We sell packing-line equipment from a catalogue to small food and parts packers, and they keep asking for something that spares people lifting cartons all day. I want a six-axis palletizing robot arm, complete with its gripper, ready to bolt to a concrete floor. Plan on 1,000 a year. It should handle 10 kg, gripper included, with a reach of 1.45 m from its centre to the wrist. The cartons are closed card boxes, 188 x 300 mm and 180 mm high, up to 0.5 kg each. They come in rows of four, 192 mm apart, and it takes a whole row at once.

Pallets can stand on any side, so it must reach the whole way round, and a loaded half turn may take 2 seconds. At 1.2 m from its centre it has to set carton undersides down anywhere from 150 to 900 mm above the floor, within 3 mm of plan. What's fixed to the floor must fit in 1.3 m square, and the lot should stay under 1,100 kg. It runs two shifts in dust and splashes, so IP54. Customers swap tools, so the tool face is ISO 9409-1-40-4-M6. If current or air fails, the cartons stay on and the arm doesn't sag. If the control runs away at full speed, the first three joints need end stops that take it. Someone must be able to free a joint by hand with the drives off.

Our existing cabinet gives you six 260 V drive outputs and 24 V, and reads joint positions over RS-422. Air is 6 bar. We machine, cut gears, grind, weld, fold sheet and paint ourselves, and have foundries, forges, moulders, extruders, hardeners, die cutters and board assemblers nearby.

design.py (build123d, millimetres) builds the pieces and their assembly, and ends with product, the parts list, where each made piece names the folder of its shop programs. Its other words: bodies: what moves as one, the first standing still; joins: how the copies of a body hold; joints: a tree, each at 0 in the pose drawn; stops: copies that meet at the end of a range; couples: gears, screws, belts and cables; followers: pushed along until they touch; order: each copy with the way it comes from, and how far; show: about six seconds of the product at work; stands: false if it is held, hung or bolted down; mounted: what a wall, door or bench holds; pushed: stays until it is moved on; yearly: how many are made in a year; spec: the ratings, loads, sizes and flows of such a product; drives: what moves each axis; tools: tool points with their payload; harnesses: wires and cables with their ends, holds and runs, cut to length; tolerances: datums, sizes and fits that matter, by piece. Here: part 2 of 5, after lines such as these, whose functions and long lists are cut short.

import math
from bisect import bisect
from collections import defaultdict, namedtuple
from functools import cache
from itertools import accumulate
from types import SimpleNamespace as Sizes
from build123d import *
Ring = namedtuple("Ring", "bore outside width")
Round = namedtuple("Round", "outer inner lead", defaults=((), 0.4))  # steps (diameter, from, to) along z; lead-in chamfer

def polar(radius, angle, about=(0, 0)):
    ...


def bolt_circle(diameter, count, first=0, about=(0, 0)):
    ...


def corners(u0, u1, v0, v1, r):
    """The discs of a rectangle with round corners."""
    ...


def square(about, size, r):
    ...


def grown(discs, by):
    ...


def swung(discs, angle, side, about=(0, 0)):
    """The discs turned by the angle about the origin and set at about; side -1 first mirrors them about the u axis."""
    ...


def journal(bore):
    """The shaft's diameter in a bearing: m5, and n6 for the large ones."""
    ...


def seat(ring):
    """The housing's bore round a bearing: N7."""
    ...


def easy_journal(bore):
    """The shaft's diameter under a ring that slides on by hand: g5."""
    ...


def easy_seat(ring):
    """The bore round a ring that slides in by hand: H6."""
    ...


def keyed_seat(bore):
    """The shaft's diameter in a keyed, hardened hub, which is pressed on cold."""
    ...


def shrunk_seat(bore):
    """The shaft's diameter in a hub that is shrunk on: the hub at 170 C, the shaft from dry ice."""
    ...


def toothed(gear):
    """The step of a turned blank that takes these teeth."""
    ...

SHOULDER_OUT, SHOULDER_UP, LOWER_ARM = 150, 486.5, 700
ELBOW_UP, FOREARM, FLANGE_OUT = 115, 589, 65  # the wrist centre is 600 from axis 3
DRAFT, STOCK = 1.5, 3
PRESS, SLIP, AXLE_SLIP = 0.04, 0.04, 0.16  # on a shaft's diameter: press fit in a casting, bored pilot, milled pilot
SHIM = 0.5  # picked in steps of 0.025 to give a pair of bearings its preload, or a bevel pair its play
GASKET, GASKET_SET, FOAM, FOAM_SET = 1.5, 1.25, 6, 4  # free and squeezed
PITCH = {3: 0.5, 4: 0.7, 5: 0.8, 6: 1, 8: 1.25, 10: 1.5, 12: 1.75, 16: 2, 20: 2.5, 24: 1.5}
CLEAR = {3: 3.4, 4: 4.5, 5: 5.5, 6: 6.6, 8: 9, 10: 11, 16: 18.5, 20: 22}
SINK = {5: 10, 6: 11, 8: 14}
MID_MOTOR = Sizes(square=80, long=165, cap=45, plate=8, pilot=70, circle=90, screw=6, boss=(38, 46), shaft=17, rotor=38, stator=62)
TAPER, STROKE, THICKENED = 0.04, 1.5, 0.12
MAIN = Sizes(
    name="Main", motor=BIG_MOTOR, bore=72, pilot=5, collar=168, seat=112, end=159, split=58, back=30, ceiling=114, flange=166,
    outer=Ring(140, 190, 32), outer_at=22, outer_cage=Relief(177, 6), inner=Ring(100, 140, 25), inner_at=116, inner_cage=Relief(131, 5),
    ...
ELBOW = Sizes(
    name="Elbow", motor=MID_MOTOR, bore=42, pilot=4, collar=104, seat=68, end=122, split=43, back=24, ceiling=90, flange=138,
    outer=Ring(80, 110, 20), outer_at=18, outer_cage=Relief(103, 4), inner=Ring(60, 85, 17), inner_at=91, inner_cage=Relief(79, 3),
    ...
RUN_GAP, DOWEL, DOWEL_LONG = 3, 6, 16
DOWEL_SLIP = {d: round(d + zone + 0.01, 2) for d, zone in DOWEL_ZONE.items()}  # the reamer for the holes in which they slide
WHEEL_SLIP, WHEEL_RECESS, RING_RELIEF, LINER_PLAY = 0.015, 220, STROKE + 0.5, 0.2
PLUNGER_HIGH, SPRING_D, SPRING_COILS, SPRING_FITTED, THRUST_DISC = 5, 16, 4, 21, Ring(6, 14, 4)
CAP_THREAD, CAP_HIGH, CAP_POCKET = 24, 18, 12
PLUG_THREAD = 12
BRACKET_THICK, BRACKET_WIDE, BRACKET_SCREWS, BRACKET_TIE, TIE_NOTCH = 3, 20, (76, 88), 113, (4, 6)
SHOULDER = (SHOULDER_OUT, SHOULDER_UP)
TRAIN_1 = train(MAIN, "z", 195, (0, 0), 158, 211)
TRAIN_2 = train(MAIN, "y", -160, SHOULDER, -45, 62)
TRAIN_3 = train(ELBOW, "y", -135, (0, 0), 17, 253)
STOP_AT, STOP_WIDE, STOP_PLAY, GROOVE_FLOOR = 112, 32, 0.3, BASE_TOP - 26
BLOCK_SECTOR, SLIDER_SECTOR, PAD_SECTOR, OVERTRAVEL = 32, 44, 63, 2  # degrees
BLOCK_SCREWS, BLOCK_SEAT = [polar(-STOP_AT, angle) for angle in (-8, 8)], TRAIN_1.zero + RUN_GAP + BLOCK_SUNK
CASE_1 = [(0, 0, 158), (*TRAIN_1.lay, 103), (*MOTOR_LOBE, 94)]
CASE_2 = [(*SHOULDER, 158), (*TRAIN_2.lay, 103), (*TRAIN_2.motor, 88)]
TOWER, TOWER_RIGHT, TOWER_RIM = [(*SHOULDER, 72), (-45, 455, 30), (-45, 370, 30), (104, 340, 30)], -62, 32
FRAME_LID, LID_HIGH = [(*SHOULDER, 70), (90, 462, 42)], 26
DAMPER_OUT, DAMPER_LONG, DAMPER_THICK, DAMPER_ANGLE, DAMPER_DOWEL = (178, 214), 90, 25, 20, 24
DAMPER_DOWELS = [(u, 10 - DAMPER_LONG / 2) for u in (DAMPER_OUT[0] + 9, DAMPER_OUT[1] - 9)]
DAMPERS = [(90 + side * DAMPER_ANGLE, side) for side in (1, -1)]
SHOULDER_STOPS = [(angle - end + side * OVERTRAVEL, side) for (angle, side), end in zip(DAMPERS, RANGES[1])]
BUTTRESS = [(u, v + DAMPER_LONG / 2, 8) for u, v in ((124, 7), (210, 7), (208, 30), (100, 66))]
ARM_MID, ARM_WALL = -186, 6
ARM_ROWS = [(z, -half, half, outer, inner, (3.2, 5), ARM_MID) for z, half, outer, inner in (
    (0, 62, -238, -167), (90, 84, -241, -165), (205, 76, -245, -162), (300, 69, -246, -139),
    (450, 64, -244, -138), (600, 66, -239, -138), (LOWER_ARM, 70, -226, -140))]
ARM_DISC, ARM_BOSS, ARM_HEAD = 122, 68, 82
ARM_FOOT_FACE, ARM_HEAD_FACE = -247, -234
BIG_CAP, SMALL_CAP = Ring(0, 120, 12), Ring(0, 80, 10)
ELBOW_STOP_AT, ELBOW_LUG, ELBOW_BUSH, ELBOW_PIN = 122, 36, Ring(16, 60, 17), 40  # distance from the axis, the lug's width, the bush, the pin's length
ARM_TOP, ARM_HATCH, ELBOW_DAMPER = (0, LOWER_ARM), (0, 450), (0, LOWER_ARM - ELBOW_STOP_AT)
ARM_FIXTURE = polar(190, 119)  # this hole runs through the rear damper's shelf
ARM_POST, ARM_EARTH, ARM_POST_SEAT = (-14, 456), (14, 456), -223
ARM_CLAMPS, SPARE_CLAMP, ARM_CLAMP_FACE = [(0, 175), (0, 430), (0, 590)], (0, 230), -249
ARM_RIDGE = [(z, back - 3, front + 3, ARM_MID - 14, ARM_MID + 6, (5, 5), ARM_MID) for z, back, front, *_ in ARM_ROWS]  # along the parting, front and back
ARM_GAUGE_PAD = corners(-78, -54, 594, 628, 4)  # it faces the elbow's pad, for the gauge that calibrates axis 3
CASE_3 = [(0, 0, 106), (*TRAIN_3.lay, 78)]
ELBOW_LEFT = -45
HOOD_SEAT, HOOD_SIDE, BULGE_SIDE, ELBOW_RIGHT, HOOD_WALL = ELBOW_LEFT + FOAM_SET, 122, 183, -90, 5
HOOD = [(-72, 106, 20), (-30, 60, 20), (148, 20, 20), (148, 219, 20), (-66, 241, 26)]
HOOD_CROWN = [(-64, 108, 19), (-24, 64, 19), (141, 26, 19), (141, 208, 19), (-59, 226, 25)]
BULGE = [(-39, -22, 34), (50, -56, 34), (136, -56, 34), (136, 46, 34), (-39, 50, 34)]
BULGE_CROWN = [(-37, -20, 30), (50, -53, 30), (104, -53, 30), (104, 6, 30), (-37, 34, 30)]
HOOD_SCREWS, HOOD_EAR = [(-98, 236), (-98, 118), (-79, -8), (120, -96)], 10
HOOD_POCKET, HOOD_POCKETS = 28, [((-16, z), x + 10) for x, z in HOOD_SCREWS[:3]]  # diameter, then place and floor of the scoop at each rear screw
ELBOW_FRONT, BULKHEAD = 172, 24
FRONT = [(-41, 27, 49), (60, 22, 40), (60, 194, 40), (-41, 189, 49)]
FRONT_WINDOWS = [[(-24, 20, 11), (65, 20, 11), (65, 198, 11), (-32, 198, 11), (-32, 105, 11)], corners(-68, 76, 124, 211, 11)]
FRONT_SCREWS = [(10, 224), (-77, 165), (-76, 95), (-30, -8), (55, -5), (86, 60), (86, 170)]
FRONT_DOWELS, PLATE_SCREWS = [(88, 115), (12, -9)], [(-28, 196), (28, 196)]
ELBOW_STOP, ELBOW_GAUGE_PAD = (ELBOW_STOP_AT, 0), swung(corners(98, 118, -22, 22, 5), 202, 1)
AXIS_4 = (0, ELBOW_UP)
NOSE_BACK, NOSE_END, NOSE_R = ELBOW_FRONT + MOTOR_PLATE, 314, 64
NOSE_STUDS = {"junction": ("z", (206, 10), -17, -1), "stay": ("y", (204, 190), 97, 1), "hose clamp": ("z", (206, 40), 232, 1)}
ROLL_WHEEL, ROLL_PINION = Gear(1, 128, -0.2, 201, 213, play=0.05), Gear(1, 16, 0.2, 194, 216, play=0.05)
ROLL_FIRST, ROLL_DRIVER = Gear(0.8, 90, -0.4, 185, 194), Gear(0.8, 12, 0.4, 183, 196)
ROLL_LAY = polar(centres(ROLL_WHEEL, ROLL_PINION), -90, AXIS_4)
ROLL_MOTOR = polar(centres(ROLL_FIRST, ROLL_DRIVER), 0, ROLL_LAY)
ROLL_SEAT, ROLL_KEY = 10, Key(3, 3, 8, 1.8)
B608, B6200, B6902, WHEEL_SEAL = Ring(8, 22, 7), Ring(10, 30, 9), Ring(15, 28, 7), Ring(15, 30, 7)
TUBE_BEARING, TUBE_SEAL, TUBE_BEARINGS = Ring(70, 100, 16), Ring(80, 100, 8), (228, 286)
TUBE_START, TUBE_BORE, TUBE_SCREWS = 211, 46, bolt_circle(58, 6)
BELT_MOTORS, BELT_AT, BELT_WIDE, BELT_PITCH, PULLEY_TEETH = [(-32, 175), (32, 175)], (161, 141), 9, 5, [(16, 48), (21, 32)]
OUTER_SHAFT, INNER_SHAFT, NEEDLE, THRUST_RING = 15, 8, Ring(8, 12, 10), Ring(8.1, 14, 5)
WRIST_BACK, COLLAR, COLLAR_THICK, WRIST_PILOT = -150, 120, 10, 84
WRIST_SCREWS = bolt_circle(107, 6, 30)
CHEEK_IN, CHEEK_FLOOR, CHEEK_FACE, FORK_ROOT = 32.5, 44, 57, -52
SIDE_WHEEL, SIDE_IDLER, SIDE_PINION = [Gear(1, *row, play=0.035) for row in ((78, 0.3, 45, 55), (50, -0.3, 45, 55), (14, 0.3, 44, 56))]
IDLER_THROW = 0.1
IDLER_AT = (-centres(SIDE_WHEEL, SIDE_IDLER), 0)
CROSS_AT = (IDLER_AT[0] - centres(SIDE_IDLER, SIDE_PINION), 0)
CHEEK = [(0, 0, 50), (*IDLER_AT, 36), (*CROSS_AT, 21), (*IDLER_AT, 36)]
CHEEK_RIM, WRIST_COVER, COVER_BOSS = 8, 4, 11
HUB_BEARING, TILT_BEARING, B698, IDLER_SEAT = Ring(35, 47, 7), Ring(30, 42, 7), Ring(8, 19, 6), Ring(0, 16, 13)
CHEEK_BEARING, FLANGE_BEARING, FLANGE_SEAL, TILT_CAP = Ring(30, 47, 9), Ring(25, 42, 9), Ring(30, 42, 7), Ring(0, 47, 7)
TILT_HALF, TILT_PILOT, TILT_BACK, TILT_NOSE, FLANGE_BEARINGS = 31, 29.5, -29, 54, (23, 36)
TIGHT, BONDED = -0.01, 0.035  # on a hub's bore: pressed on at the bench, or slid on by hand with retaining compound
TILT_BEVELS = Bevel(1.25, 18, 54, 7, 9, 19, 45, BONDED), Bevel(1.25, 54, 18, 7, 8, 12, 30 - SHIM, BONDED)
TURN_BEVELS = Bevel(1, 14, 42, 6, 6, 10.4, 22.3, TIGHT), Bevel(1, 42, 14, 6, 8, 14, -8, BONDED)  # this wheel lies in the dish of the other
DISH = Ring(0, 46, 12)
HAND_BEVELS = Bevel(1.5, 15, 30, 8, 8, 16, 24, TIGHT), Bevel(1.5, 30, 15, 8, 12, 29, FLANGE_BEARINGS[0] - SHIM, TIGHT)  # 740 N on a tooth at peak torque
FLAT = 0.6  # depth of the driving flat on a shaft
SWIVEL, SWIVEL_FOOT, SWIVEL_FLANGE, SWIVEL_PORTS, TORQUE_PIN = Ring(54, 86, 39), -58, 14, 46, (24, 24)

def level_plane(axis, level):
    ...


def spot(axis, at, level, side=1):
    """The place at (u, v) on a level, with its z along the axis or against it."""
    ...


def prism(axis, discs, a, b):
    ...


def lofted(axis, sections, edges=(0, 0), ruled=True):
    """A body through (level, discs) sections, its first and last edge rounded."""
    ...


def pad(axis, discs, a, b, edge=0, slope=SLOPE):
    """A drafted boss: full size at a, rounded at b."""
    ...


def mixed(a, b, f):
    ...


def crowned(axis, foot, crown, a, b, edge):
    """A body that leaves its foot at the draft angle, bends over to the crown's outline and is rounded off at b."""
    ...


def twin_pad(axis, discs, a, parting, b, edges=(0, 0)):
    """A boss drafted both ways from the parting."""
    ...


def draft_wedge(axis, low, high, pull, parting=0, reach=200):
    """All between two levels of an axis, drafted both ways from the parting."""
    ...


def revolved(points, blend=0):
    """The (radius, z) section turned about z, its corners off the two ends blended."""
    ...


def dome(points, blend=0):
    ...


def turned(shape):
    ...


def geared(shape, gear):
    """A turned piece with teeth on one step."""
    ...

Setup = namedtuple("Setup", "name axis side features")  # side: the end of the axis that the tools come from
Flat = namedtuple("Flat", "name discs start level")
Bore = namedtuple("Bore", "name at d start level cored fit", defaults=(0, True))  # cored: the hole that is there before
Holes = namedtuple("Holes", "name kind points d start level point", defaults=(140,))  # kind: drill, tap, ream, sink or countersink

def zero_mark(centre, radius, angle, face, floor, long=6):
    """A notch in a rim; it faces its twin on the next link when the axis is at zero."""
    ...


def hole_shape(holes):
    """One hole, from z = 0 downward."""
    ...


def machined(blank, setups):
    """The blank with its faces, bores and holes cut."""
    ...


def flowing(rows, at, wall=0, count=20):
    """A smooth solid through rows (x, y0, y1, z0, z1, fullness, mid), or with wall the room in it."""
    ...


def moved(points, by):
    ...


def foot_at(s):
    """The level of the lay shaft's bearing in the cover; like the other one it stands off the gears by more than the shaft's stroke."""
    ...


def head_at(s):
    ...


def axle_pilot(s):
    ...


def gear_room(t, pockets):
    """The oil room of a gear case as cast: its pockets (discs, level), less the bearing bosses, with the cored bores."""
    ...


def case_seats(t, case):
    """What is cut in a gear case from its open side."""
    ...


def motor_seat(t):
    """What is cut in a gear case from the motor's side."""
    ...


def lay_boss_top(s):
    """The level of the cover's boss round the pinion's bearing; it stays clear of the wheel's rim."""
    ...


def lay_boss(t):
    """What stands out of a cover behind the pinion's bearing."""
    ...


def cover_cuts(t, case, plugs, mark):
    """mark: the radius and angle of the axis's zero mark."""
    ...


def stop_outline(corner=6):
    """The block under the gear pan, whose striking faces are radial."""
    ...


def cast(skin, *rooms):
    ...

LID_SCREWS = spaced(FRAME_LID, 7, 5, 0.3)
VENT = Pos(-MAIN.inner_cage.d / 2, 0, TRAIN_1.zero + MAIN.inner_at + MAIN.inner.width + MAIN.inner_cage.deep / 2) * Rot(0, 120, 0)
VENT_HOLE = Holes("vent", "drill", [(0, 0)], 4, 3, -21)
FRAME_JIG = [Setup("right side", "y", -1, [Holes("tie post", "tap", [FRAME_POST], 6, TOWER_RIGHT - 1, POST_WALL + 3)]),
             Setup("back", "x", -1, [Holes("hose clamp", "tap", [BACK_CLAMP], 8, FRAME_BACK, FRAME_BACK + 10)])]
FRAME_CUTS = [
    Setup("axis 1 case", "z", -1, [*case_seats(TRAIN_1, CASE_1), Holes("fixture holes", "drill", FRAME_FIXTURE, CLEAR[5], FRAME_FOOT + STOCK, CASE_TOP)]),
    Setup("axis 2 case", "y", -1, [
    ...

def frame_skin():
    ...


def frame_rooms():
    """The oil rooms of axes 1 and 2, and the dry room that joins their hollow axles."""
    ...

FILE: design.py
def shoulder_hollow():
    """The axis 2 case cored out behind its flange, round its bosses and the cable duct."""
    flange, bosses, back = TRAIN_2.zero + MAIN.split + 27, TRAIN_2.zero + MAIN.wheel.end + 4, TRAIN_2.zero + MAIN.flange - 8
    with BuildPart() as hollow:
        add(twin_pad("y", grown(CASE_2, -7), flange, back - 12, back, (5, 5)))
        for discs in ([(*SHOULDER, 83)], [(100, 462, 50), (-14, 464, 28), (-14, 372, 26), (36, 372, 26)]):
            add(pad("y", discs, back + 1, bosses), mode=Mode.SUBTRACT)
        add(pad("y", [(*TRAIN_2.lay, 34)], back + 1, bosses), mode=Mode.SUBTRACT)
    return hollow.part


def make_frame():
    return machined(cast(frame_skin(), *frame_rooms(), VENT * Pos(0, 0, VENT_HOLE.start) * hole_shape(VENT_HOLE)), FRAME_JIG + FRAME_CUTS)


PAN_PLUGS, SHOULDER_PLUGS, ELBOW_PLUGS = [(-250, -10)], [(262, 322), (326, 500)], [(120, 64)]
PAN_FLOOR = 18  # the floor round the bearing's boss takes the arm's tilting moment to the rim
DRAIN, DRAIN_SEAT = (14, TRAIN_1.zero + RUN_GAP + PAN_FLOOR + 9), 152
PAN_CUTS = cover_cuts(TRAIN_1, CASE_1, PAN_PLUGS, (CASE_1[0][2] - 2, 90))
PAN_CUTS[1].features.extend([Flat("stop pocket", grown(stop_outline(), 0.15), TRAIN_1.zero + RUN_GAP, BLOCK_SEAT), Holes("stop screws", "tap", BLOCK_SCREWS, 8, BLOCK_SEAT, BLOCK_SEAT + 21)])
PAN_CUTS.append(Setup("left side", "y", 1, [Holes("plug seat", "sink", [DRAIN], 20, CASE_1[0][2], DRAIN_SEAT), Holes("drain", "tap", [DRAIN], PLUG_THREAD, DRAIN_SEAT, DRAIN_SEAT - 20)]))
SHOULDER_COVER_CUTS = cover_cuts(TRAIN_2, CASE_2, SHOULDER_PLUGS, (ARM_DISC + 2, 180))


def cover_room(t, pockets):
    """The sump of a gear cover: its pockets (discs, level), less the bearing bosses, with the cored bore."""
    s, z = t.size, t.zero
    mouth, r = z + s.split + STOCK + 1, s.outer.outside / 2 - STOCK
    boss = mouth + 1 if lay_boss_top(s) == s.split else z + lay_boss_top(s)
    with BuildPart() as room:
        for discs, level in pockets:
            add(pad(t.axis, discs, mouth, z + level, 5))
        add(pad(t.axis, [(*t.centre, r + 15)], z, mouth + 1), mode=Mode.SUBTRACT)
        add(pad(t.axis, mixed([(*t.lay, s.foot.outside / 2 + 10)] * 2, [(*t.lay, s.foot.outside / 2 + 10), (*t.centre, s.foot.outside / 2 + 10)], 0.5), z, boss), mode=Mode.SUBTRACT)
        with Locations(spot(t.axis, t.centre, z)):
            add(dome([(s.outer.bore / 2 - 2, RUN_GAP - 1), (s.outer.bore / 2 - 1, s.outer_at + STOCK), (r - 1.5, s.outer_at + STOCK), (r, mouth - z)]))
    return room.part


def gear_pan_skin():
    z, face = TRAIN_1.zero, TRAIN_1.zero + MAIN.split + STOCK
    with BuildPart() as pan:
        add(pad("z", CASE_1, face, z + MAIN.back, 4))
        add(pad("z", [(0, 0, 157.5)], face, z + RUN_GAP, 2))
        add(lay_boss(TRAIN_1))
    return pan.part


def gear_pan_room():
    sump = cover_room(TRAIN_1, [([(0, 0, 136)], RUN_GAP + PAN_FLOOR), (grown(CASE_1[1:], -MAIN.rim), MAIN.back + 10)])
    return cast(sump, pad("z", [(*polar(-STOP_AT - 10, side * BLOCK_SECTOR / 2), 23) for side in (-1, 1)], TRAIN_1.zero, BLOCK_SEAT + 32, 3))


def make_gear_pan():
    return machined(cast(gear_pan_skin(), gear_pan_room()), PAN_CUTS)


def shoulder_cover_skin():
    y, face = TRAIN_2.zero, TRAIN_2.zero + MAIN.split + STOCK
    with BuildPart() as cover:
        add(pad("y", CASE_2, face, y + MAIN.back, 8))
        add(lofted("y", [(y + MAIN.back + 10, [(*SHOULDER, 155)]), (y + RUN_GAP, [(*SHOULDER, ARM_DISC + 2)])], (0, 5)))
        add(pad("y", [(*polar(178, 118, SHOULDER), 18), (*polar(130, 118, SHOULDER), 24)], face, y + MAIN.back + 1, 4))  # pad for a levelling sensor
        add(lay_boss(TRAIN_2))
        for stop in SHOULDER_STOPS:
            add(pad("y", swung(BUTTRESS, *stop, SHOULDER), face, y + RUN_GAP + 1, 3))
    return cover.part


def shoulder_cover_room():
    return cover_room(TRAIN_2, [(grown(CASE_2, -MAIN.rim), MAIN.back + 10)])


def make_shoulder_cover():
    return machined(cast(shoulder_cover_skin(), shoulder_cover_room()), SHOULDER_COVER_CUTS)


LID_FLANGE = 6
FRAME_COVER_CUTS = [Setup("joint side", "y", -1, [
    Flat("joint face", grown(FRAME_LID, 10), TOWER_RIM - STOCK, TOWER_RIM),
    Holes("screws", "drill", LID_SCREWS, CLEAR[5], TOWER_RIM, TOWER_RIM + LID_FLANGE)])]


def frame_cover_skin():
    with BuildPart() as cover:
        add(pad("y", FRAME_LID, TOWER_RIM - STOCK, TOWER_RIM + LID_FLANGE, 2))
        add(pad("y", grown(FRAME_LID, -12), TOWER_RIM, TOWER_RIM + LID_HIGH, 12, 0.2))
    return cover.part


def frame_cover_room():
    return pad("y", grown(FRAME_LID, -15.5), TOWER_RIM - STOCK - 1, TOWER_RIM + LID_HIGH - 4, 8, 0.2)


def make_frame_cover():
    return machined(cast(frame_cover_skin(), frame_cover_room()), FRAME_COVER_CUTS)


# ================================================================ Lower arm
ARM_PLANE = Plane(origin=(0, 0, 0), x_dir=(0, 0, 1), z_dir=(0, 1, 0))
DAMPER_SHELF = [(100, -10, 20), (204, -10, 14), (204, 32, 14), (100, 26, 20)]
LUG_FLANK = [(u, STOCK - 5 - DAMPER_LONG / 2, 5) for u in (DAMPER_OUT[1] - 4, DAMPER_OUT[0] + 4)]
DAMPER_LUG = [disc for damper in DAMPERS for disc in swung(LUG_FLANK, *damper)]
ARM_HUBS = [(TRAIN_2, (0, 0), BIG_CAP, ARM_FOOT_FACE), (TRAIN_3, ARM_TOP, SMALL_CAP, ARM_HEAD_FACE)]


def bolt_seat(t):
    return t.zero - t.size.pilot - t.size.grip


def hub_inside(t, at):
    s, floor = t.size, t.zero - t.size.pilot
    return [Bore("axle pilot", at, axle_pilot(s), t.zero, floor, s.bore - 10),
            Bore("tube flange seat", at, s.liner.outside + 1, floor, floor - s.liner.width - LINER_PLAY, s.bore - 10, False),
            Bore("cable way", at, s.bore, floor - s.liner.width - LINER_PLAY, bolt_seat(t) - STOCK - 1, s.bore - 10),
            Holes("axle bolts", "drill", moved(s.bolts, at), CLEAR[s.bolt], floor, bolt_seat(t) - 1),
            Holes("axle dowel", "ream", moved([s.dowel], at), DOWEL, floor, floor - 9)]


def hub_outside(t, at, cap, face):
    return [Flat("cap boss", [(*at, cap.outside / 2 + 12)], face - STOCK, face),
            Bore("cap seat", at, cap.outside, face, face + cap.width, cap.outside - 12),
            Bore("bolt seat", at, cap.outside - 5, bolt_seat(t) - STOCK - 1, bolt_seat(t), t.size.bore - 2, False)]


def damper_dowels(angle, side):
    return [disc[:2] for disc in swung([(*at, 0) for at in DAMPER_DOWELS], angle, side)]


def damper_seat(angle, side):
    def strip(long):
        return swung(corners(DAMPER_OUT[0] - 10, DAMPER_OUT[1] + 9, -DAMPER_LONG / 2, long - DAMPER_LONG / 2, 8), angle, side)

    return [Flat("lug face", strip(18), TRAIN_2.zero + DAMPER_THICK, TRAIN_2.zero + STOCK), Flat("damper seat", strip(DAMPER_LONG + 6), TRAIN_2.zero + STOCK + 1, TRAIN_2.zero),
            Holes("damper dowels", "ream", damper_dowels(angle, side), DOWEL, TRAIN_2.zero, TRAIN_2.zero - DAMPER_DOWEL / 2)]


ARM_CUTS = [
    Setup("inner side", "y", 1, [
        Flat("shoulder face", [(0, 0, ARM_DISC + 4)], TRAIN_2.zero + STOCK, TRAIN_2.zero),
        *[cut for damper in DAMPERS for cut in damper_seat(*damper)],
        Flat("elbow face", [(*ARM_TOP, ARM_HEAD + 4), (*ARM_HATCH, 54)], TRAIN_3.zero + STOCK, TRAIN_3.zero),
        *hub_inside(TRAIN_2, (0, 0)), *hub_inside(TRAIN_3, ARM_TOP),
        Bore("hatch", ARM_HATCH, SMALL_CAP.outside, TRAIN_3.zero, TRAIN_3.zero - SMALL_CAP.width, SMALL_CAP.outside - 12),
        Holes("tie post", "tap", [ARM_POST], 6, ARM_POST_SEAT, ARM_POST_SEAT - 9),
        Holes("earth screw", "tap", [ARM_EARTH], 5, ARM_POST_SEAT, ARM_POST_SEAT - 9),
        Holes("fixture hole", "drill", [ARM_FIXTURE], 8.5, TRAIN_2.zero, -198),
        Bore("elbow stop pin", ELBOW_DAMPER, ELBOW_BUSH.bore - PRESS, TRAIN_3.zero, TRAIN_3.zero + ELBOW_BUSH.width - ELBOW_PIN),
        zero_mark((0, 0), ARM_DISC, 180, TRAIN_2.zero, TRAIN_2.zero - 3), zero_mark(ARM_TOP, ARM_HEAD, 90, TRAIN_3.zero, TRAIN_3.zero - 3)]),
    Setup("outer side", "y", -1, [
        *hub_outside(*ARM_HUBS[0]),
        *[Flat("clamp seat", [(*at, 16)], ARM_CLAMP_FACE - STOCK, ARM_CLAMP_FACE) for at in [*ARM_CLAMPS, SPARE_CLAMP]],
        Holes("hose clamps", "tap", ARM_CLAMPS, 8, ARM_CLAMP_FACE, ARM_CLAMP_FACE + 11),
        Holes("fixture hole", "drill", ARM_CLAMPS[1:2], 6.8, ARM_CLAMP_FACE, ARM_CLAMP_FACE + 22)]),
    Setup("outer side of the head", "y", -1, hub_outside(*ARM_HUBS[1]))]


@cache
def arm_skin():
    with BuildPart() as skin:
        add(twin_pad("y", [(0, 0, ARM_DISC)], TRAIN_2.zero + STOCK, ARM_MID, -204, (0, 14)))
        add(pad("y", [(0, 0, ARM_BOSS + 2)], ARM_MID, ARM_FOOT_FACE - STOCK))
        fillet(skin.edges(Select.NEW), 16)
        for damper in DAMPERS:
            add(twin_pad("y", swung(DAMPER_SHELF, *damper), TRAIN_2.zero - 4, ARM_MID, -196, (2, 8)))
            add(pad("y", swung(corners(*DAMPER_OUT, -DAMPER_LONG / 2 - 10, DAMPER_LONG / 2 - 3, 8), *damper), -174, TRAIN_2.zero + STOCK))
        add(pad("y", DAMPER_LUG, -172, TRAIN_2.zero + DAMPER_THICK - 1, 2))
        add(flowing(ARM_ROWS, ARM_PLANE))
        add(flowing(ARM_RIDGE, ARM_PLANE))
        add(twin_pad("y", ARM_GAUGE_PAD, TRAIN_3.zero - 2, ARM_MID, ARM_MID - 4, (3, 0)))
        add(twin_pad("y", [(*ARM_TOP, ARM_HEAD)], TRAIN_3.zero + STOCK, ARM_MID, ARM_HEAD_FACE + 3, (0, 28)))
        add(pad("y", [(*ARM_TOP, 49)], -220, ARM_HEAD_FACE - STOCK))
        add(pad("y", [(*ARM_HATCH, 48)], -160, TRAIN_3.zero + STOCK))
        add(pad("y", [(*ELBOW_DAMPER, 17), (0, LOWER_ARM - 60, 19)], -160, TRAIN_3.zero + STOCK))
        for at in [*ARM_CLAMPS, SPARE_CLAMP]:
            add(pad("y", [(*at, 14)], -230, ARM_CLAMP_FACE - STOCK))
    return skin.part


@cache
def arm_room():
    with BuildPart() as room:
        add(flowing(ARM_ROWS, ARM_PLANE, ARM_WALL))
        add(pad("y", [(0, 0, ARM_DISC - 8)], TRAIN_2.zero - 8, -197, 9))
        add(pad("y", [(*ARM_HATCH, 47)], -130, -151, 3), mode=Mode.SUBTRACT)
        add(pad("y", [(*ELBOW_DAMPER, 16)], -130, -164, 3), mode=Mode.SUBTRACT)
        add(pad("y", corners(-100, 100, DAMPER_OUT[0], DAMPER_OUT[1] + 2, 5), -150, -178, 3), mode=Mode.SUBTRACT)  # rib behind the dampers' lug
        for at, top in [(ARM_POST, ARM_POST_SEAT), (ARM_EARTH, ARM_POST_SEAT), *[(clamp, ARM_CLAMP_FACE + 20) for clamp in ARM_CLAMPS]]:
            add(pad("y", [(*at, 10)], -245, top, 2), mode=Mode.SUBTRACT)
        for t, at, cap, face in ARM_HUBS:
            add(pad("y", [(*at, t.size.outer.bore / 2 + 12)], t.zero, bolt_seat(t) - STOCK, 3), mode=Mode.SUBTRACT)
            add(prism("y", [(*at, cap.outside / 2 - 1)], bolt_seat(t) - STOCK, face + cap.width + STOCK))
            add(prism("y", [(*at, cap.outside / 2 - 2)], bolt_seat(t) - STOCK - 1, face - STOCK - 1))
            add(pad("y", [(*at, t.size.bore / 2 - STOCK)], bolt_seat(t) - STOCK - 2, t.zero + STOCK + 1))
        add(pad("y", [(*ARM_HATCH, SMALL_CAP.outside / 2 - STOCK)], -160, TRAIN_3.zero + STOCK + 1))
    return room.part


def make_lower_arm():
    return machined(cast(arm_skin(), arm_room()), ARM_CUTS)


# ================================================================ Elbow
ELBOW_BRACKET, BRACKET_SEAT = 110, TRAIN_3.zero + ELBOW.flange
BRACKET_BOSS = [(*polar(r, ELBOW_BRACKET), 9) for r in BRACKET_SCREWS]
MOTOR_BAY = [(-66, 130, 18), (128, 130, 18), (128, 214, 18), (-64, 239, 20)]

ELBOW_CUTS = [
    Setup("gear case", "y", -1, case_seats(TRAIN_3, CASE_3)),
    Setup("motor side", "y", 1, [
        *motor_seat(TRAIN_3),
        Flat("bracket seat", grown(BRACKET_BOSS, 6), BRACKET_SEAT + STOCK, BRACKET_SEAT),
        Holes("bracket screws", "tap", [disc[:2] for disc in BRACKET_BOSS], 5, BRACKET_SEAT, BRACKET_SEAT - 13),
        Holes("cover pads", "sink", HOOD_SCREWS, 22, HOOD_SEAT + STOCK + 1, HOOD_SEAT),
        Holes("cover screws", "tap", HOOD_SCREWS, 6, HOOD_SEAT, HOOD_SEAT - 14)]),
    Setup("front", "x", 1, [
        Flat("front face", grown(FRONT, 6), ELBOW_FRONT + 6, ELBOW_FRONT),
        *[Flat("window", window, ELBOW_FRONT, ELBOW_FRONT - BULKHEAD - 7) for window in FRONT_WINDOWS],
        Holes("nose screws", "tap", FRONT_SCREWS, 8, ELBOW_FRONT, ELBOW_FRONT - 17),
        Holes("dowels", "ream", FRONT_DOWELS, DOWEL_SLIP[DOWEL], ELBOW_FRONT, ELBOW_FRONT - 8)])]


def elbow_skin():
    y, side = TRAIN_3.zero, ELBOW_LEFT
    with BuildPart() as bulkhead:
        add(prism("x", FRONT, 140, 185))
        add(draft_wedge("x", ELBOW_FRONT - BULKHEAD - 3, ELBOW_FRONT + 6, "y", HOOD_SEAT), mode=Mode.INTERSECT)
    with BuildPart() as housing:
        add(pad("y", HOOD, side, ELBOW_RIGHT, 16))
        add(pad("y", BULGE, side, ELBOW_RIGHT + 22, 14))
        add(pad("y", grown(CASE_3, 1.3), side, y + ELBOW.split - STOCK))
        add(pad("y", ELBOW_GAUGE_PAD, side, side - 36, 3))
        add(bulkhead.part)
        add(pad("y", grown(CASE_3[1:], 6 - ELBOW.rim), side - 1, y + ELBOW.ceiling + 5, 4))
        add(pad("y", [(0, 0, 51)], side - 1, y + ELBOW.end + 1, 8))
        add(pad("y", square(TRAIN_3.motor, MID_MOTOR.square + 2, 12), side - 1, y + ELBOW.flange + STOCK))
        add(pad("y", [(*TRAIN_3.lay, ELBOW.head.outside / 2 + 7), (*TRAIN_3.motor, 21)], side - 1, y + ELBOW.flange + STOCK))
        add(pad("y", BRACKET_BOSS, side - 1, BRACKET_SEAT + STOCK))
        for at in HOOD_SCREWS:
            add(pad("y", [(*at, 10)], side, side - 22, 6))
            add(pad("y", [(*at, 6)], side, HOOD_SEAT + STOCK))  # limits the gasket's squeeze
    return housing.part


def elbow_rooms():
    """The oil room of axis 3, and the bay of motor 5."""
    oil = gear_room(TRAIN_3, [(grown(CASE_3, -ELBOW.rim + 1), ELBOW.ceiling - 5), (grown(CASE_3[1:], -ELBOW.rim + 0.5), ELBOW.ceiling)])
    boss = pad("y", [(*HOOD_SCREWS[2], 9), (-CASE_3[0][2], HOOD_SCREWS[2][1], 9)], ELBOW_LEFT, TRAIN_3.zero + ELBOW.wheel.end + RUN_GAP, 2)  # keeps this screw's hole blind
    return cast(oil, boss), pad("y", MOTOR_BAY, ELBOW_LEFT + 1, ELBOW_RIGHT + 7, 10)


def make_elbow_housing():
    return machined(cast(elbow_skin(), *elbow_rooms()), ELBOW_CUTS)


ELBOW_COVER_CUTS = cover_cuts(TRAIN_3, CASE_3, ELBOW_PLUGS, (ARM_HEAD, 90))


def elbow_gear_cover_skin():
    y = TRAIN_3.zero
    with BuildPart() as cover:
        add(pad("y", CASE_3, y + ELBOW.split + STOCK, y + ELBOW.back, 4))
        add(pad("y", [(0, 0, ARM_HEAD)], y + ELBOW.back + 2, y + RUN_GAP, 3))
        add(pad("y", [(*ELBOW_STOP, ELBOW_LUG / 2), (50, 0, ELBOW_LUG / 2)], y + ELBOW.back + 2, y + RUN_GAP + 2, 3))
        add(lay_boss(TRAIN_3))
    return cover.part


def elbow_gear_cover_room():
    return cover_room(TRAIN_3, [(grown(CASE_3, -ELBOW.rim), ELBOW.back + 10)])


def make_elbow_gear_cover():
    return machined(cast(elbow_gear_cover_skin(), elbow_gear_cover_room()), ELBOW_COVER_CUTS)


LAMP_AT, LAMP_SEAT = (118, 84), 240
HOOD_BROW, STRIP_AT = corners(LAMP_AT[0] - 24, 166, 215, LAMP_SEAT + 7, 8), (144.5, 169.5)
HOOD_CUTS = [
    Setup("joint side", "y", -1, [
        Flat("rim", corners(-120, 182, -118, 280, 40), HOOD_SEAT - STOCK, HOOD_SEAT),
        Holes("screws", "drill", HOOD_SCREWS, CLEAR[6], HOOD_SEAT, HOOD_SEAT + HOOD_EAR)]),
    Setup("top", "z", 1, [
        Holes("lamp seat", "sink", [LAMP_AT], 34, LAMP_SEAT + 8, LAMP_SEAT),
        Holes("lamp", "tap", [LAMP_AT], 16, LAMP_SEAT, LAMP_SEAT - 14)]),
    Setup("back", "x", -1, [Holes("screw pocket", "sink", [at], HOOD_POCKET, floor - 5, floor) for at, floor in HOOD_POCKETS])]


def hood_body(wall):
    """The hood's outside, or with wall the room in it."""
    rim = HOOD_SEAT - STOCK - bool(wall)
    with BuildPart() as body:
        for foot, crown, side, edge in ((HOOD, HOOD_CROWN, HOOD_SIDE, 15), (BULGE, BULGE_CROWN, BULGE_SIDE, 22)):
            add(crowned("y", grown(foot, -wall), grown(crown, -wall), rim, side - wall, edge - wall))
    return body.part


def hood_skin():
    rim = HOOD_SEAT - STOCK
    with BuildPart() as hood:
        add(hood_body(0))
        add(pad("y", HOOD_BROW, rim, LAMP_AT[1] + 22, 3))
        for at in HOOD_SCREWS:
            add(pad("y", [(*at, 10)], rim, HOOD_SEAT + HOOD_EAR, 2))
    return hood.part


def hood_room():
    with BuildPart() as room:
        add(prism("x", grown(FRONT, FOAM_SET), STRIP_AT[0] - 0.5, ELBOW_FRONT))  # notch for the bulkhead
        split(bisect_by=level_plane("y", HOOD_SEAT - STOCK - 2), keep=Keep.BOTTOM)
        add(hood_body(HOOD_WALL))
        for at, floor in HOOD_POCKETS:
            add(pad("x", [(*at, HOOD_POCKET / 2 + 8)], floor - 2, floor + 3.5, slope=1), mode=Mode.SUBTRACT)
    return room.part


def make_elbow_hood():
    return machined(cast(hood_skin(), hood_room()), HOOD_CUTS)


NOSE_GRIP, ROLL_CASE = 15, [(*AXIS_4, 70), (*ROLL_LAY, 41), (*ROLL_MOTOR, 14)]
NOSE_PLUGS, NOSE_PLUG_SEAT = [(202, -14)], 233  # fills, and drains with the arm folded back
NOSE_CUTS = [
    Setup("joint side", "x", -1, [
        Flat("joint face", grown(FRONT, 6), NOSE_BACK - STOCK, NOSE_BACK),
        Bore("rear bearing seat", AXIS_4, TUBE_BEARING.outside, ROLL_PINION.end + 2, TUBE_BEARINGS[0] + TUBE_BEARING.width, 84),
        Bore("pinion bearing seat", ROLL_LAY, seat(B608), ROLL_PINION.end + 2, ROLL_PINION.end + 2 + B608.width),
        Holes("inner ring relief", "sink", [ROLL_LAY], 17, ROLL_PINION.end + 2 + B608.width, ROLL_PINION.end + 4 + B608.width),
        Holes("nose screws", "drill", FRONT_SCREWS, CLEAR[8], NOSE_BACK, NOSE_BACK + NOSE_GRIP + 1),
        Holes("plate screws", "tap", PLATE_SCREWS, 5, NOSE_BACK, NOSE_BACK + 12),
        Holes("dowels", "ream", FRONT_DOWELS, DOWEL, NOSE_BACK, NOSE_BACK + 7)]),
    Setup("front", "x", 1, [
        Flat("front face", [(*AXIS_4, NOSE_R + 8)], NOSE_END + STOCK, NOSE_END),
        Bore("front bearing seat", AXIS_4, TUBE_BEARING.outside, NOSE_END, TUBE_BEARINGS[1], 84),
        Holes("counterbores", "sink", FRONT_SCREWS, SINK[8], 270, NOSE_BACK + NOSE_GRIP),
        zero_mark(AXIS_4, NOSE_R, 90, NOSE_END, NOSE_END - 3, 8)]),
    *[Setup(name, axis, side, [Holes("seat", "sink", [at], 24, level + 5 * side, level), Holes("stud", "tap", [at], 8, level, level - 10 * side)])
      for name, (axis, at, level, side) in NOSE_STUDS.items()]]
NOSE_CUTS[-1].features.extend([
    Holes("plug seat", "sink", NOSE_PLUGS, 20, NOSE_PLUG_SEAT + 6, NOSE_PLUG_SEAT),
    Holes("oil plug", "tap", NOSE_PLUGS, PLUG_THREAD, NOSE_PLUG_SEAT, NOSE_PLUG_SEAT - 12),
    Holes("oil way", "drill", NOSE_PLUGS, 8, NOSE_PLUG_SEAT, ELBOW_UP + 64)])


def nose_skin():
    barrel = square(AXIS_4, 2 * NOSE_R + 12, NOSE_R + 5)

    def between(f):
        return mixed(grown(FRONT, -1.2), barrel, f)

    with BuildPart() as nose:
        add(lofted("x", [(NOSE_BACK - STOCK, FRONT), (222, between(0))]))
        add(lofted("x", [(222, between(0)), (234, between(0.1)), (247, between(0.5)), (258, between(0.88)), (270, between(1))], ruled=False))
        add(pad("x", [(*AXIS_4, NOSE_R + 1.5)], 260, NOSE_END + STOCK, 5))
    return nose.part


def nose_room():
    with BuildPart() as room:
        add(pad("x", ROLL_CASE, NOSE_BACK - STOCK - 1, ROLL_PINION.end + 2, 3))
        add(pad("x", [(*AXIS_4, 46)], 210, NOSE_END + STOCK + 1))
    return room.part


def make_nose():
    return machined(cast(nose_skin(), nose_room()), NOSE_CUTS)


# ================================================================ Wrist castings
CHEEK_SCREWS = [polar(disc[2] - CHEEK_RIM / 2, angle, disc) for disc, angles in zip(CHEEK, ((-99, -33, 33, 99), (-110, 110), (-120, 120))) for angle in angles]
CHEEK_DOWELS, CHEEK_DOWEL = [polar(CHEEK[k][2] - CHEEK_RIM / 2, angle, CHEEK[k]) for k, angle in ((0, 0), (2, 180))], 3
CHEEK_JACKS, CROSS_SEAT = [polar(CHEEK[k][2] - CHEEK_RIM / 2, angle, CHEEK[k]) for k, angle in ((0, 16), (2, -150))], 30
WRIST_CUTS = [
    Setup("collar", "x", -1, [
        Flat("collar face", [(0, 0, COLLAR / 2 + 6)], WRIST_BACK - STOCK - 1, WRIST_BACK),
        Bore("tube pilot", (0, 0), WRIST_PILOT, WRIST_BACK, WRIST_BACK + 5, 44),
        Holes("collar screws", "tap", WRIST_SCREWS, 6, WRIST_BACK, WRIST_BACK + 12)]),
    *[Setup(name, "y", s, [
        Flat("cover seat", grown(CHEEK, 8), s * (CHEEK_FACE + STOCK + 1), s * CHEEK_FACE),
        Flat("gear pocket", grown(CHEEK, -CHEEK_RIM), s * CHEEK_FACE, s * CHEEK_FLOOR),
        Bore("tilt bearing seat", (0, 0), easy_seat(CHEEK_BEARING), s * CHEEK_FLOOR, s * (CHEEK_FLOOR - CHEEK_BEARING.width)),
        Bore("hub passage", (0, 0), CHEEK_BEARING.outside - 5, s * (CHEEK_FLOOR - CHEEK_BEARING.width), s * (CHEEK_IN - 1), 0, False),
        Holes("cross shaft passage", "drill", [CROSS_AT], 18, s * CHEEK_FLOOR, s * 20),
        Bore("cross shaft bearing seat", CROSS_AT, easy_seat(B608), s * CHEEK_FLOOR, s * CROSS_SEAT, 18),
        Bore("idler pin", (IDLER_AT[0], -s * IDLER_THROW), IDLER_SEAT.outside, s * CHEEK_FLOOR, s * (CHEEK_FLOOR - IDLER_SEAT.width)),
        Holes("dowels", "ream", CHEEK_DOWELS, CHEEK_DOWEL, s * CHEEK_FACE, s * (CHEEK_FACE - WRIST_COVER)),
        Holes("cover screws", "tap", CHEEK_SCREWS, 3, s * CHEEK_FACE, s * (CHEEK_FACE - 8))]) for name, s in (("right cheek", -1), ("left cheek", 1))]]
WRIST_JIG = [Setup("front", "x", 1, [Holes("zero mark", "drill", [(-CHEEK_IN - 4, 0)], 4, CHEEK[0][2], CHEEK[0][2] - 1.5)])]


@cache
def wrist_skin():
    with BuildPart() as cheeks:
        add(prism("y", CHEEK, -70, 70))
        add(draft_wedge("y", -CHEEK_FACE - STOCK - 1, CHEEK_FACE + STOCK + 1, "z"), mode=Mode.INTERSECT)
    with BuildPart() as skin:
        with Locations(spot("x", (0, 0), 0)):
            add(revolved([(0, WRIST_BACK - 5), (COLLAR / 2, WRIST_BACK - 5), (COLLAR / 2, WRIST_BACK + 16), (50, WRIST_BACK + 26), (46, -60), (42, -15), (0, -15)]))
        add(draft_wedge("x", WRIST_BACK - STOCK - 1, 0, "z"), mode=Mode.INTERSECT)
        add(cheeks.part)
        gap = corners(FORK_ROOT, 80, -CHEEK_IN, CHEEK_IN, 8)
        add(lofted("z", [(-60, grown(gap, 1.2)), (0, gap), (60, grown(gap, 1.2))]), mode=Mode.SUBTRACT)
    return skin.part


def wrist_room():
    return pad("x", corners(-26, 26, -39, 39, 14), WRIST_BACK - STOCK - 2, FORK_ROOT - 6, 4, 0.01)  # 4 clear of the bevel wheels


def make_wrist_housing():
    return machined(cast(wrist_skin(), wrist_room()), WRIST_CUTS + WRIST_JIG)


WRIST_COVER_CUTS = [Setup("joint side", "z", -1, [
    Flat("joint face", grown(CHEEK, 8), -2, 0),
    *[cut for at, ring in (((0, 0), HUB_BEARING), (CROSS_AT, B698)) for cut in (
        Bore("bearing seat", at, easy_seat(ring), 0, ring.width), Bore("inner ring relief", at, ring.outside - 3, ring.width, ring.width + 0.6, 0, False))],
    Holes("dowels", "ream", CHEEK_DOWELS, DOWEL_SLIP[CHEEK_DOWEL], 0, WRIST_COVER + 0.5),
    Holes("jacking threads", "tap", CHEEK_JACKS, 3, 0, WRIST_COVER),
    Holes("screws", "drill", CHEEK_SCREWS, CLEAR[3], 0, WRIST_COVER)])]


@cache
def wrist_cover_casting():
    with BuildPart() as cover:
        add(pad("z", CHEEK, -2, WRIST_COVER, 0.8))
        add(pad("z", [(0, 0, 41)], WRIST_COVER - 1, WRIST_COVER + 3, 2, 0.3))
        add(pad("z", [(0, 0, 30)], WRIST_COVER, COVER_BOSS, 1.5, 0.3))
        add(pad("z", [(-20, 0, 13.5), (*CROSS_AT, 13.5)], WRIST_COVER - 1, COVER_BOSS, 1.5, 0.1))
    return cover.part


def make_wrist_cover():
    return machined(wrist_cover_casting(), WRIST_COVER_CUTS)


# Two dowels carry the torque of axis 5 from its wheel, at 85 MPa of shear at the peak; the screws only hold the faces together
TILT_SCREWS, TILT_DOWELS, TILT_DOWEL_LONG, CROWN_ROOM = bolt_circle(20, 2, 30) + bolt_circle(20, 2, -30), bolt_circle(18, 2, 90), 12, 19
TILT_CUTS = [
    Setup("nose", "x", 1, [
        Flat("nose face", [(0, 0, 48)], TILT_NOSE + STOCK, TILT_NOSE),
        Holes("torque pin", "ream", [TORQUE_PIN], DOWEL, TILT_NOSE, TILT_NOSE - 8),
        Bore("shaft passage", (0, 0), 37, TILT_NOSE, FLANGE_BEARINGS[0], 0, False),
        Bore("front bearing seat", (0, 0), FLANGE_BEARING.outside, TILT_NOSE, FLANGE_BEARINGS[1], 37),
        zero_mark((0, 0), 28, 180, TILT_NOSE, TILT_NOSE - 4, 1)]),
    Setup("back", "x", -1, [
        Flat("back face", [(0, 0, 45)], TILT_BACK - STOCK - 1, TILT_BACK),
        Bore("gear room", (0, 0), TILT_CAP.outside, TILT_BACK, CROWN_ROOM),
        Bore("rear bearing seat", (0, 0), FLANGE_BEARING.outside, CROWN_ROOM, FLANGE_BEARINGS[0] + FLANGE_BEARING.width)]),
    Setup("right side", "y", -1, [
        Flat("side face", [(0, 0, 32)], -TILT_HALF - STOCK, -TILT_HALF),
        Bore("wheel pilot", (0, 0), CHEEK_BEARING.bore, -TILT_HALF, -TILT_PILOT),
        Holes("wheel dowels", "ream", TILT_DOWELS, DOWEL, -TILT_PILOT, -19),
        Holes("wheel screws", "tap", TILT_SCREWS, 5, -TILT_PILOT, -19)]),
    Setup("left side", "y", 1, [
        Flat("side face", [(0, 0, 32)], TILT_HALF + STOCK, TILT_HALF),
        Bore("gear passage", (0, 0), 37, TILT_HALF, 13, 0, False),
        Bore("bearing seat", (0, 0), seat(TILT_BEARING), TILT_HALF, TILT_HALF - TILT_BEARING.width, 37)])]


def tilt_casting():
    with BuildPart() as tilt:
        for axis, radius, a, b in (("x", 28, TILT_BACK - STOCK, TILT_NOSE + STOCK), ("y", 26, -TILT_HALF - STOCK, TILT_HALF + STOCK)):
            add(prism(axis, [(0, 0, radius)], a - 1, b + 1) & draft_wedge(axis, a, b, "z"))
        add(pad("z", corners(40, TILT_NOSE + STOCK, 14, TILT_HALF, 2), 0, 30, 1.5))
    return tilt.part


def make_tilt_body():
    return machined(tilt_casting(), TILT_CUTS)


# ================================================================ Turned pieces and gears
def axle_shape(s):
    """Each seal's track is smaller than the cone's seat behind it, and has a lead of 20 degrees."""
    shoulder, (drop, long) = s.outer_at + s.outer.width, s.seal_lead
    outer, inner, inner_end = s.outer.bore - AXLE_SLIP, s.inner.bore - AXLE_SLIP, s.inner_at + s.inner.width
    return Round([(outer - drop, -s.pilot, 1), ((outer - drop, outer), 1, 1 + long), (outer, 1 + long, s.outer_at), (journal(s.outer.bore), s.outer_at, shoulder),
                  (s.collar, shoulder, s.web[0]), (s.seat - WHEEL_SLIP, s.web[0], s.inner_at), (journal(s.inner.bore), s.inner_at, inner_end),
                  (inner, inner_end, s.end - long), ((inner, inner - drop), s.end - long, s.end)], [(s.bore, -s.pilot, s.end)], 1)


def axle_cuts(s):
    return [Setup("link end", "z", -1, [Holes("bolts", "tap", s.bolts, s.bolt, -s.pilot, 2 * s.bolt + 3 - s.pilot),
                                        Holes("dowel", "ream", [s.dowel], DOWEL, -s.pilot, DOWEL_LONG / 2 - s.pilot)]),
            Setup("collar", "z", 1, [Holes("wheel screws", "tap", s.wheel_bolts, s.screw, s.web[0], s.outer_at + s.outer.width)])]


MAIN_WHEEL = Round([toothed(MAIN.wheel)], [(WHEEL_RECESS, MAIN.wheel.start, MAIN.web[0]), (MAIN.seat, *MAIN.web), (WHEEL_RECESS, MAIN.web[1], MAIN.wheel.end)])
MAIN_WHEEL_CUTS = [Setup("face", "z", 1, [Holes("screws", "drill", MAIN.wheel_bolts, CLEAR[MAIN.screw], *MAIN.web[::-1]),
                                          Holes("lightening holes", "drill", bolt_circle(190, 12, 15), 24, *MAIN.web[::-1])])]
ELBOW_WHEEL = Round([toothed(ELBOW.wheel)], [(ELBOW.collar + 4, ELBOW.wheel.start, ELBOW.web[0]), (ELBOW.seat, ELBOW.web[0], ELBOW.wheel.end)])
ELBOW_WHEEL_CUTS = [Setup("face", "z", 1, [Holes("counterbores", "sink", ELBOW.wheel_bolts, SINK[ELBOW.screw], ELBOW.wheel.end, ELBOW.web[1]),
                                           Holes("screws", "drill", ELBOW.wheel_bolts, CLEAR[ELBOW.screw], ELBOW.wheel.end, ELBOW.wheel.start),
                                           Holes("lightening holes", "sink", bolt_circle(130, 12, 15), 18, ELBOW.wheel.end, ELBOW.wheel.start - 0.5)])]


def pinion_end(s):
    return s.flange - 1 - CAP_HIGH + CAP_POCKET - SPRING_FITTED - PLUNGER_HIGH


def pinion_shape(s):
    """A step no larger than the inner ring parts each bearing's cage from the gears."""
    foot = s.pinion.start - RING_RELIEF
    return Round([(journal(s.foot.bore), foot_at(s), foot), (1.2 * s.foot.bore, foot, s.pinion.start), toothed(s.pinion), (shrunk_seat(s.hub_bore), s.pinion.end, s.hub[1]),
                  (1.2 * s.head.bore, s.hub[1], head_at(s)), (journal(s.head.bore), head_at(s), pinion_end(s))])


def first_wheel_shape(s):
    hub = [(s.hub[0], s.first.end, s.hub[1])] if s.hub[0] else []
    return Round([toothed(s.first), *hub], [(s.hub_bore, s.first.start, s.hub[1])])


def key_floor(d, key):
    return d / 2 - key.sunk


def key_top(d, key):
    return round(key_floor(d, key) + key.high + 0.3, 2)


def key_outline(key, middle=0):
    return [(0, middle + side * (key.long - key.wide) / 2, key.wide / 2) for side in (-1, 1)]


def key_seat(d, key, middle):
    """DIN 6885 seat on the shaft's +x side."""
    return [Setup("key seat", "x", 1, [Flat("key seat", key_outline(key, middle), d / 2, key_floor(d, key))])]


def key_middle(s):
    return (s.pinion.end + s.hub[1]) / 2


def driving_flats(*flats):
    """A flat on the +x side for each (diameter, from, to)."""
    return [Setup("flats", "x", 1, [Flat("driving flat", corners(-9, 9, a, b, 3), d / 2, d / 2 - FLAT) for d, a, b in flats])]


def keywayed(part, d, key):
    with BuildPart() as hub:
        add(part)
        Box(key_top(d, key), key.wide, 1000, align=(Align.MIN, Align.CENTER, Align.CENTER), mode=Mode.SUBTRACT)
    return hub.part


def make_main_axle():
    return machined(turned(axle_shape(MAIN)), axle_cuts(MAIN))


def make_elbow_axle():
    return machined(turned(axle_shape(ELBOW)), axle_cuts(ELBOW))


def make_main_final_wheel():
    return machined(geared(MAIN_WHEEL, MAIN.wheel), MAIN_WHEEL_CUTS)


def make_elbow_final_wheel():
    return machined(geared(ELBOW_WHEEL, ELBOW.wheel), ELBOW_WHEEL_CUTS)


def make_main_pinion_shaft():
    return machined(geared(pinion_shape(MAIN), MAIN.pinion), key_seat(MAIN.hub_bore, MAIN.key, key_middle(MAIN)))


def make_elbow_pinion_shaft():
    return machined(geared(pinion_shape(ELBOW), ELBOW.pinion), key_seat(ELBOW.hub_bore, ELBOW.key, key_middle(ELBOW)))


def make_main_first_wheel():
    return keywayed(geared(first_wheel_shape(MAIN), MAIN.first), MAIN.hub_bore, MAIN.key)


def make_elbow_first_wheel():
    return keywayed(geared(first_wheel_shape(ELBOW), ELBOW.first), ELBOW.hub_bore, ELBOW.key)


# The plunger's stem meets the cap at the end of the pinion's stroke.
PLUNGER = Round([(10, 0, 1), (CAP_THREAD - PITCH[CAP_THREAD] - 0.3, 1, PLUNGER_HIGH), (SPRING_D - 2 * MAIN.spring.wire - 1, PLUNGER_HIGH, PLUNGER_HIGH + SPRING_FITTED - STROKE)], lead=0.3)
SPRING_CAP = Round([(CAP_THREAD, 0, CAP_HIGH)], [(SPRING_D + 1, 0, CAP_POCKET), (0, CAP_POCKET, CAP_HIGH)], 1)
SPRING_CAP_CUTS = [Setup("top", "z", 1, [Holes("pin spanner", "drill", bolt_circle(14, 2), 4, CAP_HIGH, CAP_HIGH - 3)])]


def liner_shape(s):
    """The tube that keeps the harness off a hollow axle and its bolts' heads; its flange is shut in between link and axle."""
    floor = -s.pilot - s.liner.width - LINER_PLAY
    levels = (-s.pilot - s.grip - s.bolt - 1, floor, floor + s.liner.width, s.end + 2)
    return Round(list(zip((s.bore - 0.5, s.liner.outside, s.bore - 1), levels, levels[1:])), [(s.liner.bore, levels[0], levels[-1])], 1)


def make_plunger():
    return turned(PLUNGER)


def coil(spring):
    return turned(Round([(SPRING_D, 0, SPRING_FITTED)], [(SPRING_D - 2 * spring.wire, 0, SPRING_FITTED)], 0))


def make_spring():
    return coil(MAIN.spring)


def make_elbow_spring():
    return coil(ELBOW.spring)


def make_spring_cap():
    return machined(turned(SPRING_CAP), SPRING_CAP_CUTS)


def make_cable_tube():
    return turned(liner_shape(MAIN))


def make_elbow_cable_tube():
    return turned(liner_shape(ELBOW))


# ---------------------------------------------------------------- Axis 4; z is the elbow's x
TUBE_END, TUBE_SHOULDER, CARRIER_SEAT = FOREARM + WRIST_BACK, TUBE_BEARINGS[1] + TUBE_BEARING.width, 73
FOREARM_TUBE = Round([(TUBE_BEARING.bore - WHEEL_SLIP, TUBE_START, TUBE_BEARINGS[0]), (journal(TUBE_BEARING.bore), TUBE_BEARINGS[0], TUBE_SHOULDER),
                      (TUBE_SEAL.bore, TUBE_SHOULDER, NOSE_END + 2), ((100, 88), NOSE_END + 2, TUBE_END - COLLAR_THICK),
                      (COLLAR, TUBE_END - COLLAR_THICK, TUBE_END), (WRIST_PILOT - SLIP, TUBE_END, TUBE_END + 4)],
                     [(TUBE_BORE, TUBE_START, NOSE_END + 10), (CARRIER_SEAT - 2, NOSE_END + 10, TUBE_END - 8), (CARRIER_SEAT, TUBE_END - 8, TUBE_END + 4)])
TUBE_CUTS = [Setup("back", "z", -1, [Holes("wheel screws", "tap", TUBE_SCREWS, 5, TUBE_START, TUBE_START + 12)]),
             Setup("collar", "z", 1, [Holes("wrist screws", "drill", WRIST_SCREWS, CLEAR[6], TUBE_END, TUBE_END - COLLAR_THICK)])]
TUBE_CLAMP, TUBE_CLAMP_FACE = (0, 372), 45
TUBE_CLAMP_CUTS = [Setup("top", "y", 1, [Holes("clamp seat", "sink", [TUBE_CLAMP], 20, TUBE_CLAMP_FACE + 4, TUBE_CLAMP_FACE),
                                         Holes("hose clamp", "tap", [TUBE_CLAMP], 8, TUBE_CLAMP_FACE, TUBE_CLAMP_FACE - 11)])]
ROLL_HUB = ROLL_WHEEL.start - WHEEL_SEAL.width - 1
ROLL_WHEEL_SHAPE = Round([(40, ROLL_HUB, ROLL_WHEEL.start), toothed(ROLL_WHEEL), (82, ROLL_WHEEL.end, TUBE_BEARINGS[0] - SHIM)],
                         [(WHEEL_SEAL.outside, ROLL_HUB, ROLL_WHEEL.start), (seat(B6902), ROLL_WHEEL.start, ROLL_WHEEL.start + B6902.width),
                          (25, ROLL_WHEEL.start + B6902.width, TUBE_START), (TUBE_BEARING.bore, TUBE_START, TUBE_BEARINGS[0] - SHIM)])
ROLL_WHEEL_CUTS = [Setup("back", "z", -1, [Holes("screws", "drill", TUBE_SCREWS, CLEAR[5], ROLL_WHEEL.start, TUBE_START)])]
ROLL_JOURNAL = ROLL_PINION.end + 2
ROLL_PINION_SHAPE = Round([(journal(B608.bore), NOSE_BACK - B608.width, NOSE_BACK), (keyed_seat(ROLL_SEAT), NOSE_BACK, ROLL_PINION.start), toothed(ROLL_PINION),
                           (12, ROLL_PINION.end, ROLL_JOURNAL), (easy_journal(B608.bore), ROLL_JOURNAL, ROLL_JOURNAL + B608.width)])
ROLL_KEY_AT = (NOSE_BACK + ROLL_PINION.start) / 2
ROLL_FIRST_SHAPE = Round([(17.5, NOSE_BACK, ROLL_FIRST.start), toothed(ROLL_FIRST)], [(ROLL_SEAT, NOSE_BACK, ROLL_FIRST.end)])


def make_forearm_tube():
    return machined(turned(FOREARM_TUBE), TUBE_CUTS + TUBE_CLAMP_CUTS)


def make_roll_wheel():
    return machined(geared(ROLL_WHEEL_SHAPE, ROLL_WHEEL), ROLL_WHEEL_CUTS)


def make_roll_pinion_shaft():
    return machined(geared(ROLL_PINION_SHAPE, ROLL_PINION), key_seat(ROLL_SEAT, ROLL_KEY, ROLL_KEY_AT))


def make_roll_first_wheel():
    return keywayed(geared(ROLL_FIRST_SHAPE, ROLL_FIRST), ROLL_SEAT, ROLL_KEY)


# ---------------------------------------------------------------- Wrist shafts; z runs back from the apex of their bevels
APEX = FOREARM + CROSS_AT[0]
OUTER_START, OUTER_END, INNER_START, INNER_END = 34, APEX - BELT_AT[0] + 7.9, 17, APEX - BELT_AT[1] + 8
PULLEY_WIDE, FRONT_BEARING = 14, TILT_BEVELS[0].end
OUTER_SHAFT_SHAPE = Round([(OUTER_SHAFT, OUTER_START, OUTER_END)],
                          [(seat(NEEDLE), OUTER_START, OUTER_START + NEEDLE.width), (11, OUTER_START + NEEDLE.width, OUTER_END - NEEDLE.width),
                           (seat(NEEDLE), OUTER_END - NEEDLE.width, OUTER_END)], 0.3)
OUTER_SHAFT_CUTS = driving_flats((OUTER_SHAFT, OUTER_START - 4, FRONT_BEARING), (OUTER_SHAFT, OUTER_END - PULLEY_WIDE - 1, OUTER_END + 4))
INNER_SHAFT_SHAPE = Round([(TURN_BEVELS[0].bore, INNER_START, TURN_BEVELS[0].end), (INNER_SHAFT, TURN_BEVELS[0].end, INNER_END)], lead=0.3)  # h6 and 60 HRC as sold: the needles run on it
INNER_SHAFT_CUTS = driving_flats((TURN_BEVELS[0].bore, INNER_START - 4, TURN_BEVELS[0].end), (INNER_SHAFT, INNER_END - PULLEY_WIDE - 1, INNER_END + 4))

SHAFT_CARRIER = Round([(42, FRONT_BEARING, APEX - TUBE_END - 4), (CARRIER_SEAT + 2 * PRESS, APEX - TUBE_END - 4, APEX - TUBE_END + 8)],
                      [(seat(B6902), FRONT_BEARING, FRONT_BEARING + B6902.width), (25, FRONT_BEARING + B6902.width, APEX - TUBE_END + 8)])


def make_outer_shaft():
    return machined(turned(OUTER_SHAFT_SHAPE), OUTER_SHAFT_CUTS)


def make_inner_shaft():
    return machined(turned(INNER_SHAFT_SHAPE), INNER_SHAFT_CUTS)


def make_shaft_carrier():
    return turned(SHAFT_CARRIER)


# ---------------------------------------------------------------- Wrist gears; z runs out from the wrist's middle
CROWN_FACE, HAND_STUB, TILT_SCREW_SEAT = 9, (16, HAND_BEVELS[0].end + SHIM), 53.5
TILT_PINION, TURN_PINION = [Round([(easy_journal(B608.bore), start, CROSS_SEAT), (journal(B608.bore), CROSS_SEAT, CROSS_SEAT + B608.width), (11, CROSS_SEAT + B608.width, CHEEK_FLOOR),
                                   toothed(SIDE_PINION), (11, SIDE_PINION.end, CHEEK_FACE), (B698.bore - BONDED, CHEEK_FACE, CHEEK_FACE + B698.width)]) for start in (DISH.width, 1 - DISH.width)]
TILT_PINION_CUTS, TURN_PINION_CUTS = driving_flats((B608.bore, DISH.width - 4, CROSS_SEAT)), driving_flats((B608.bore, -DISH.width - 3, -TURN_BEVELS[1].end))
IDLER = Round([toothed(SIDE_IDLER)], [(seat(B6200), SIDE_IDLER.start, SIDE_IDLER.end)])
IDLER_PIN = Round([(IDLER_SEAT.outside - BONDED, CHEEK_FLOOR - IDLER_SEAT.width, CHEEK_FLOOR + 1.5), (easy_journal(B6200.bore), CHEEK_FLOOR + 1.5, CHEEK_FACE - 0.5)])
IDLER_SPACER = Ring(10.1, 16, 2.4)
IDLER_PIN_CUTS = [Setup("end", "z", 1, [Flat("driver slot", [(-6, 0, 1.5), (6, 0, 1.5)], CHEEK_FACE - 0.5, CHEEK_FACE - 2)])]
HUB_END = CHEEK_FACE + HUB_BEARING.width
WHEEL_HUB = [(36, CHEEK_FLOOR, SIDE_WHEEL.start), toothed(SIDE_WHEEL), (38.5, SIDE_WHEEL.end, CHEEK_FACE), (journal(HUB_BEARING.bore), CHEEK_FACE, HUB_END)]
WHEEL_POCKET = (30, TILT_SCREW_SEAT, HUB_END)
TILT_WHEEL = Round([(CHEEK_BEARING.bore - SLIP, TILT_PILOT, 34), (journal(CHEEK_BEARING.bore), 34, CHEEK_FLOOR), *WHEEL_HUB],
                   [(0, TILT_PILOT, TILT_SCREW_SEAT), WHEEL_POCKET])
TILT_WHEEL_CUTS = [Setup("face", "z", 1, [Holes("screws", "drill", TILT_SCREWS, CLEAR[5], TILT_SCREW_SEAT, TILT_PILOT)]),
                   Setup("pilot", "z", -1, [Holes("dowels", "ream", TILT_DOWELS, DOWEL, TILT_PILOT, TILT_PILOT + TILT_DOWEL_LONG / 2)])]
TURN_WHEEL = Round([(journal(HAND_BEVELS[0].bore), *HAND_STUB), (easy_journal(TILT_BEARING.bore), HAND_STUB[1], 34), (journal(CHEEK_BEARING.bore), 34, CHEEK_FLOOR), *WHEEL_HUB],
                   [(0, HAND_STUB[0], TILT_SCREW_SEAT), WHEEL_POCKET])
TURN_WHEEL_CUTS = driving_flats((HAND_BEVELS[0].bore, HAND_STUB[0] - 4, HAND_STUB[1]))
FLANGE_STUB = (CROWN_FACE + 0.5, FLANGE_BEARINGS[0])
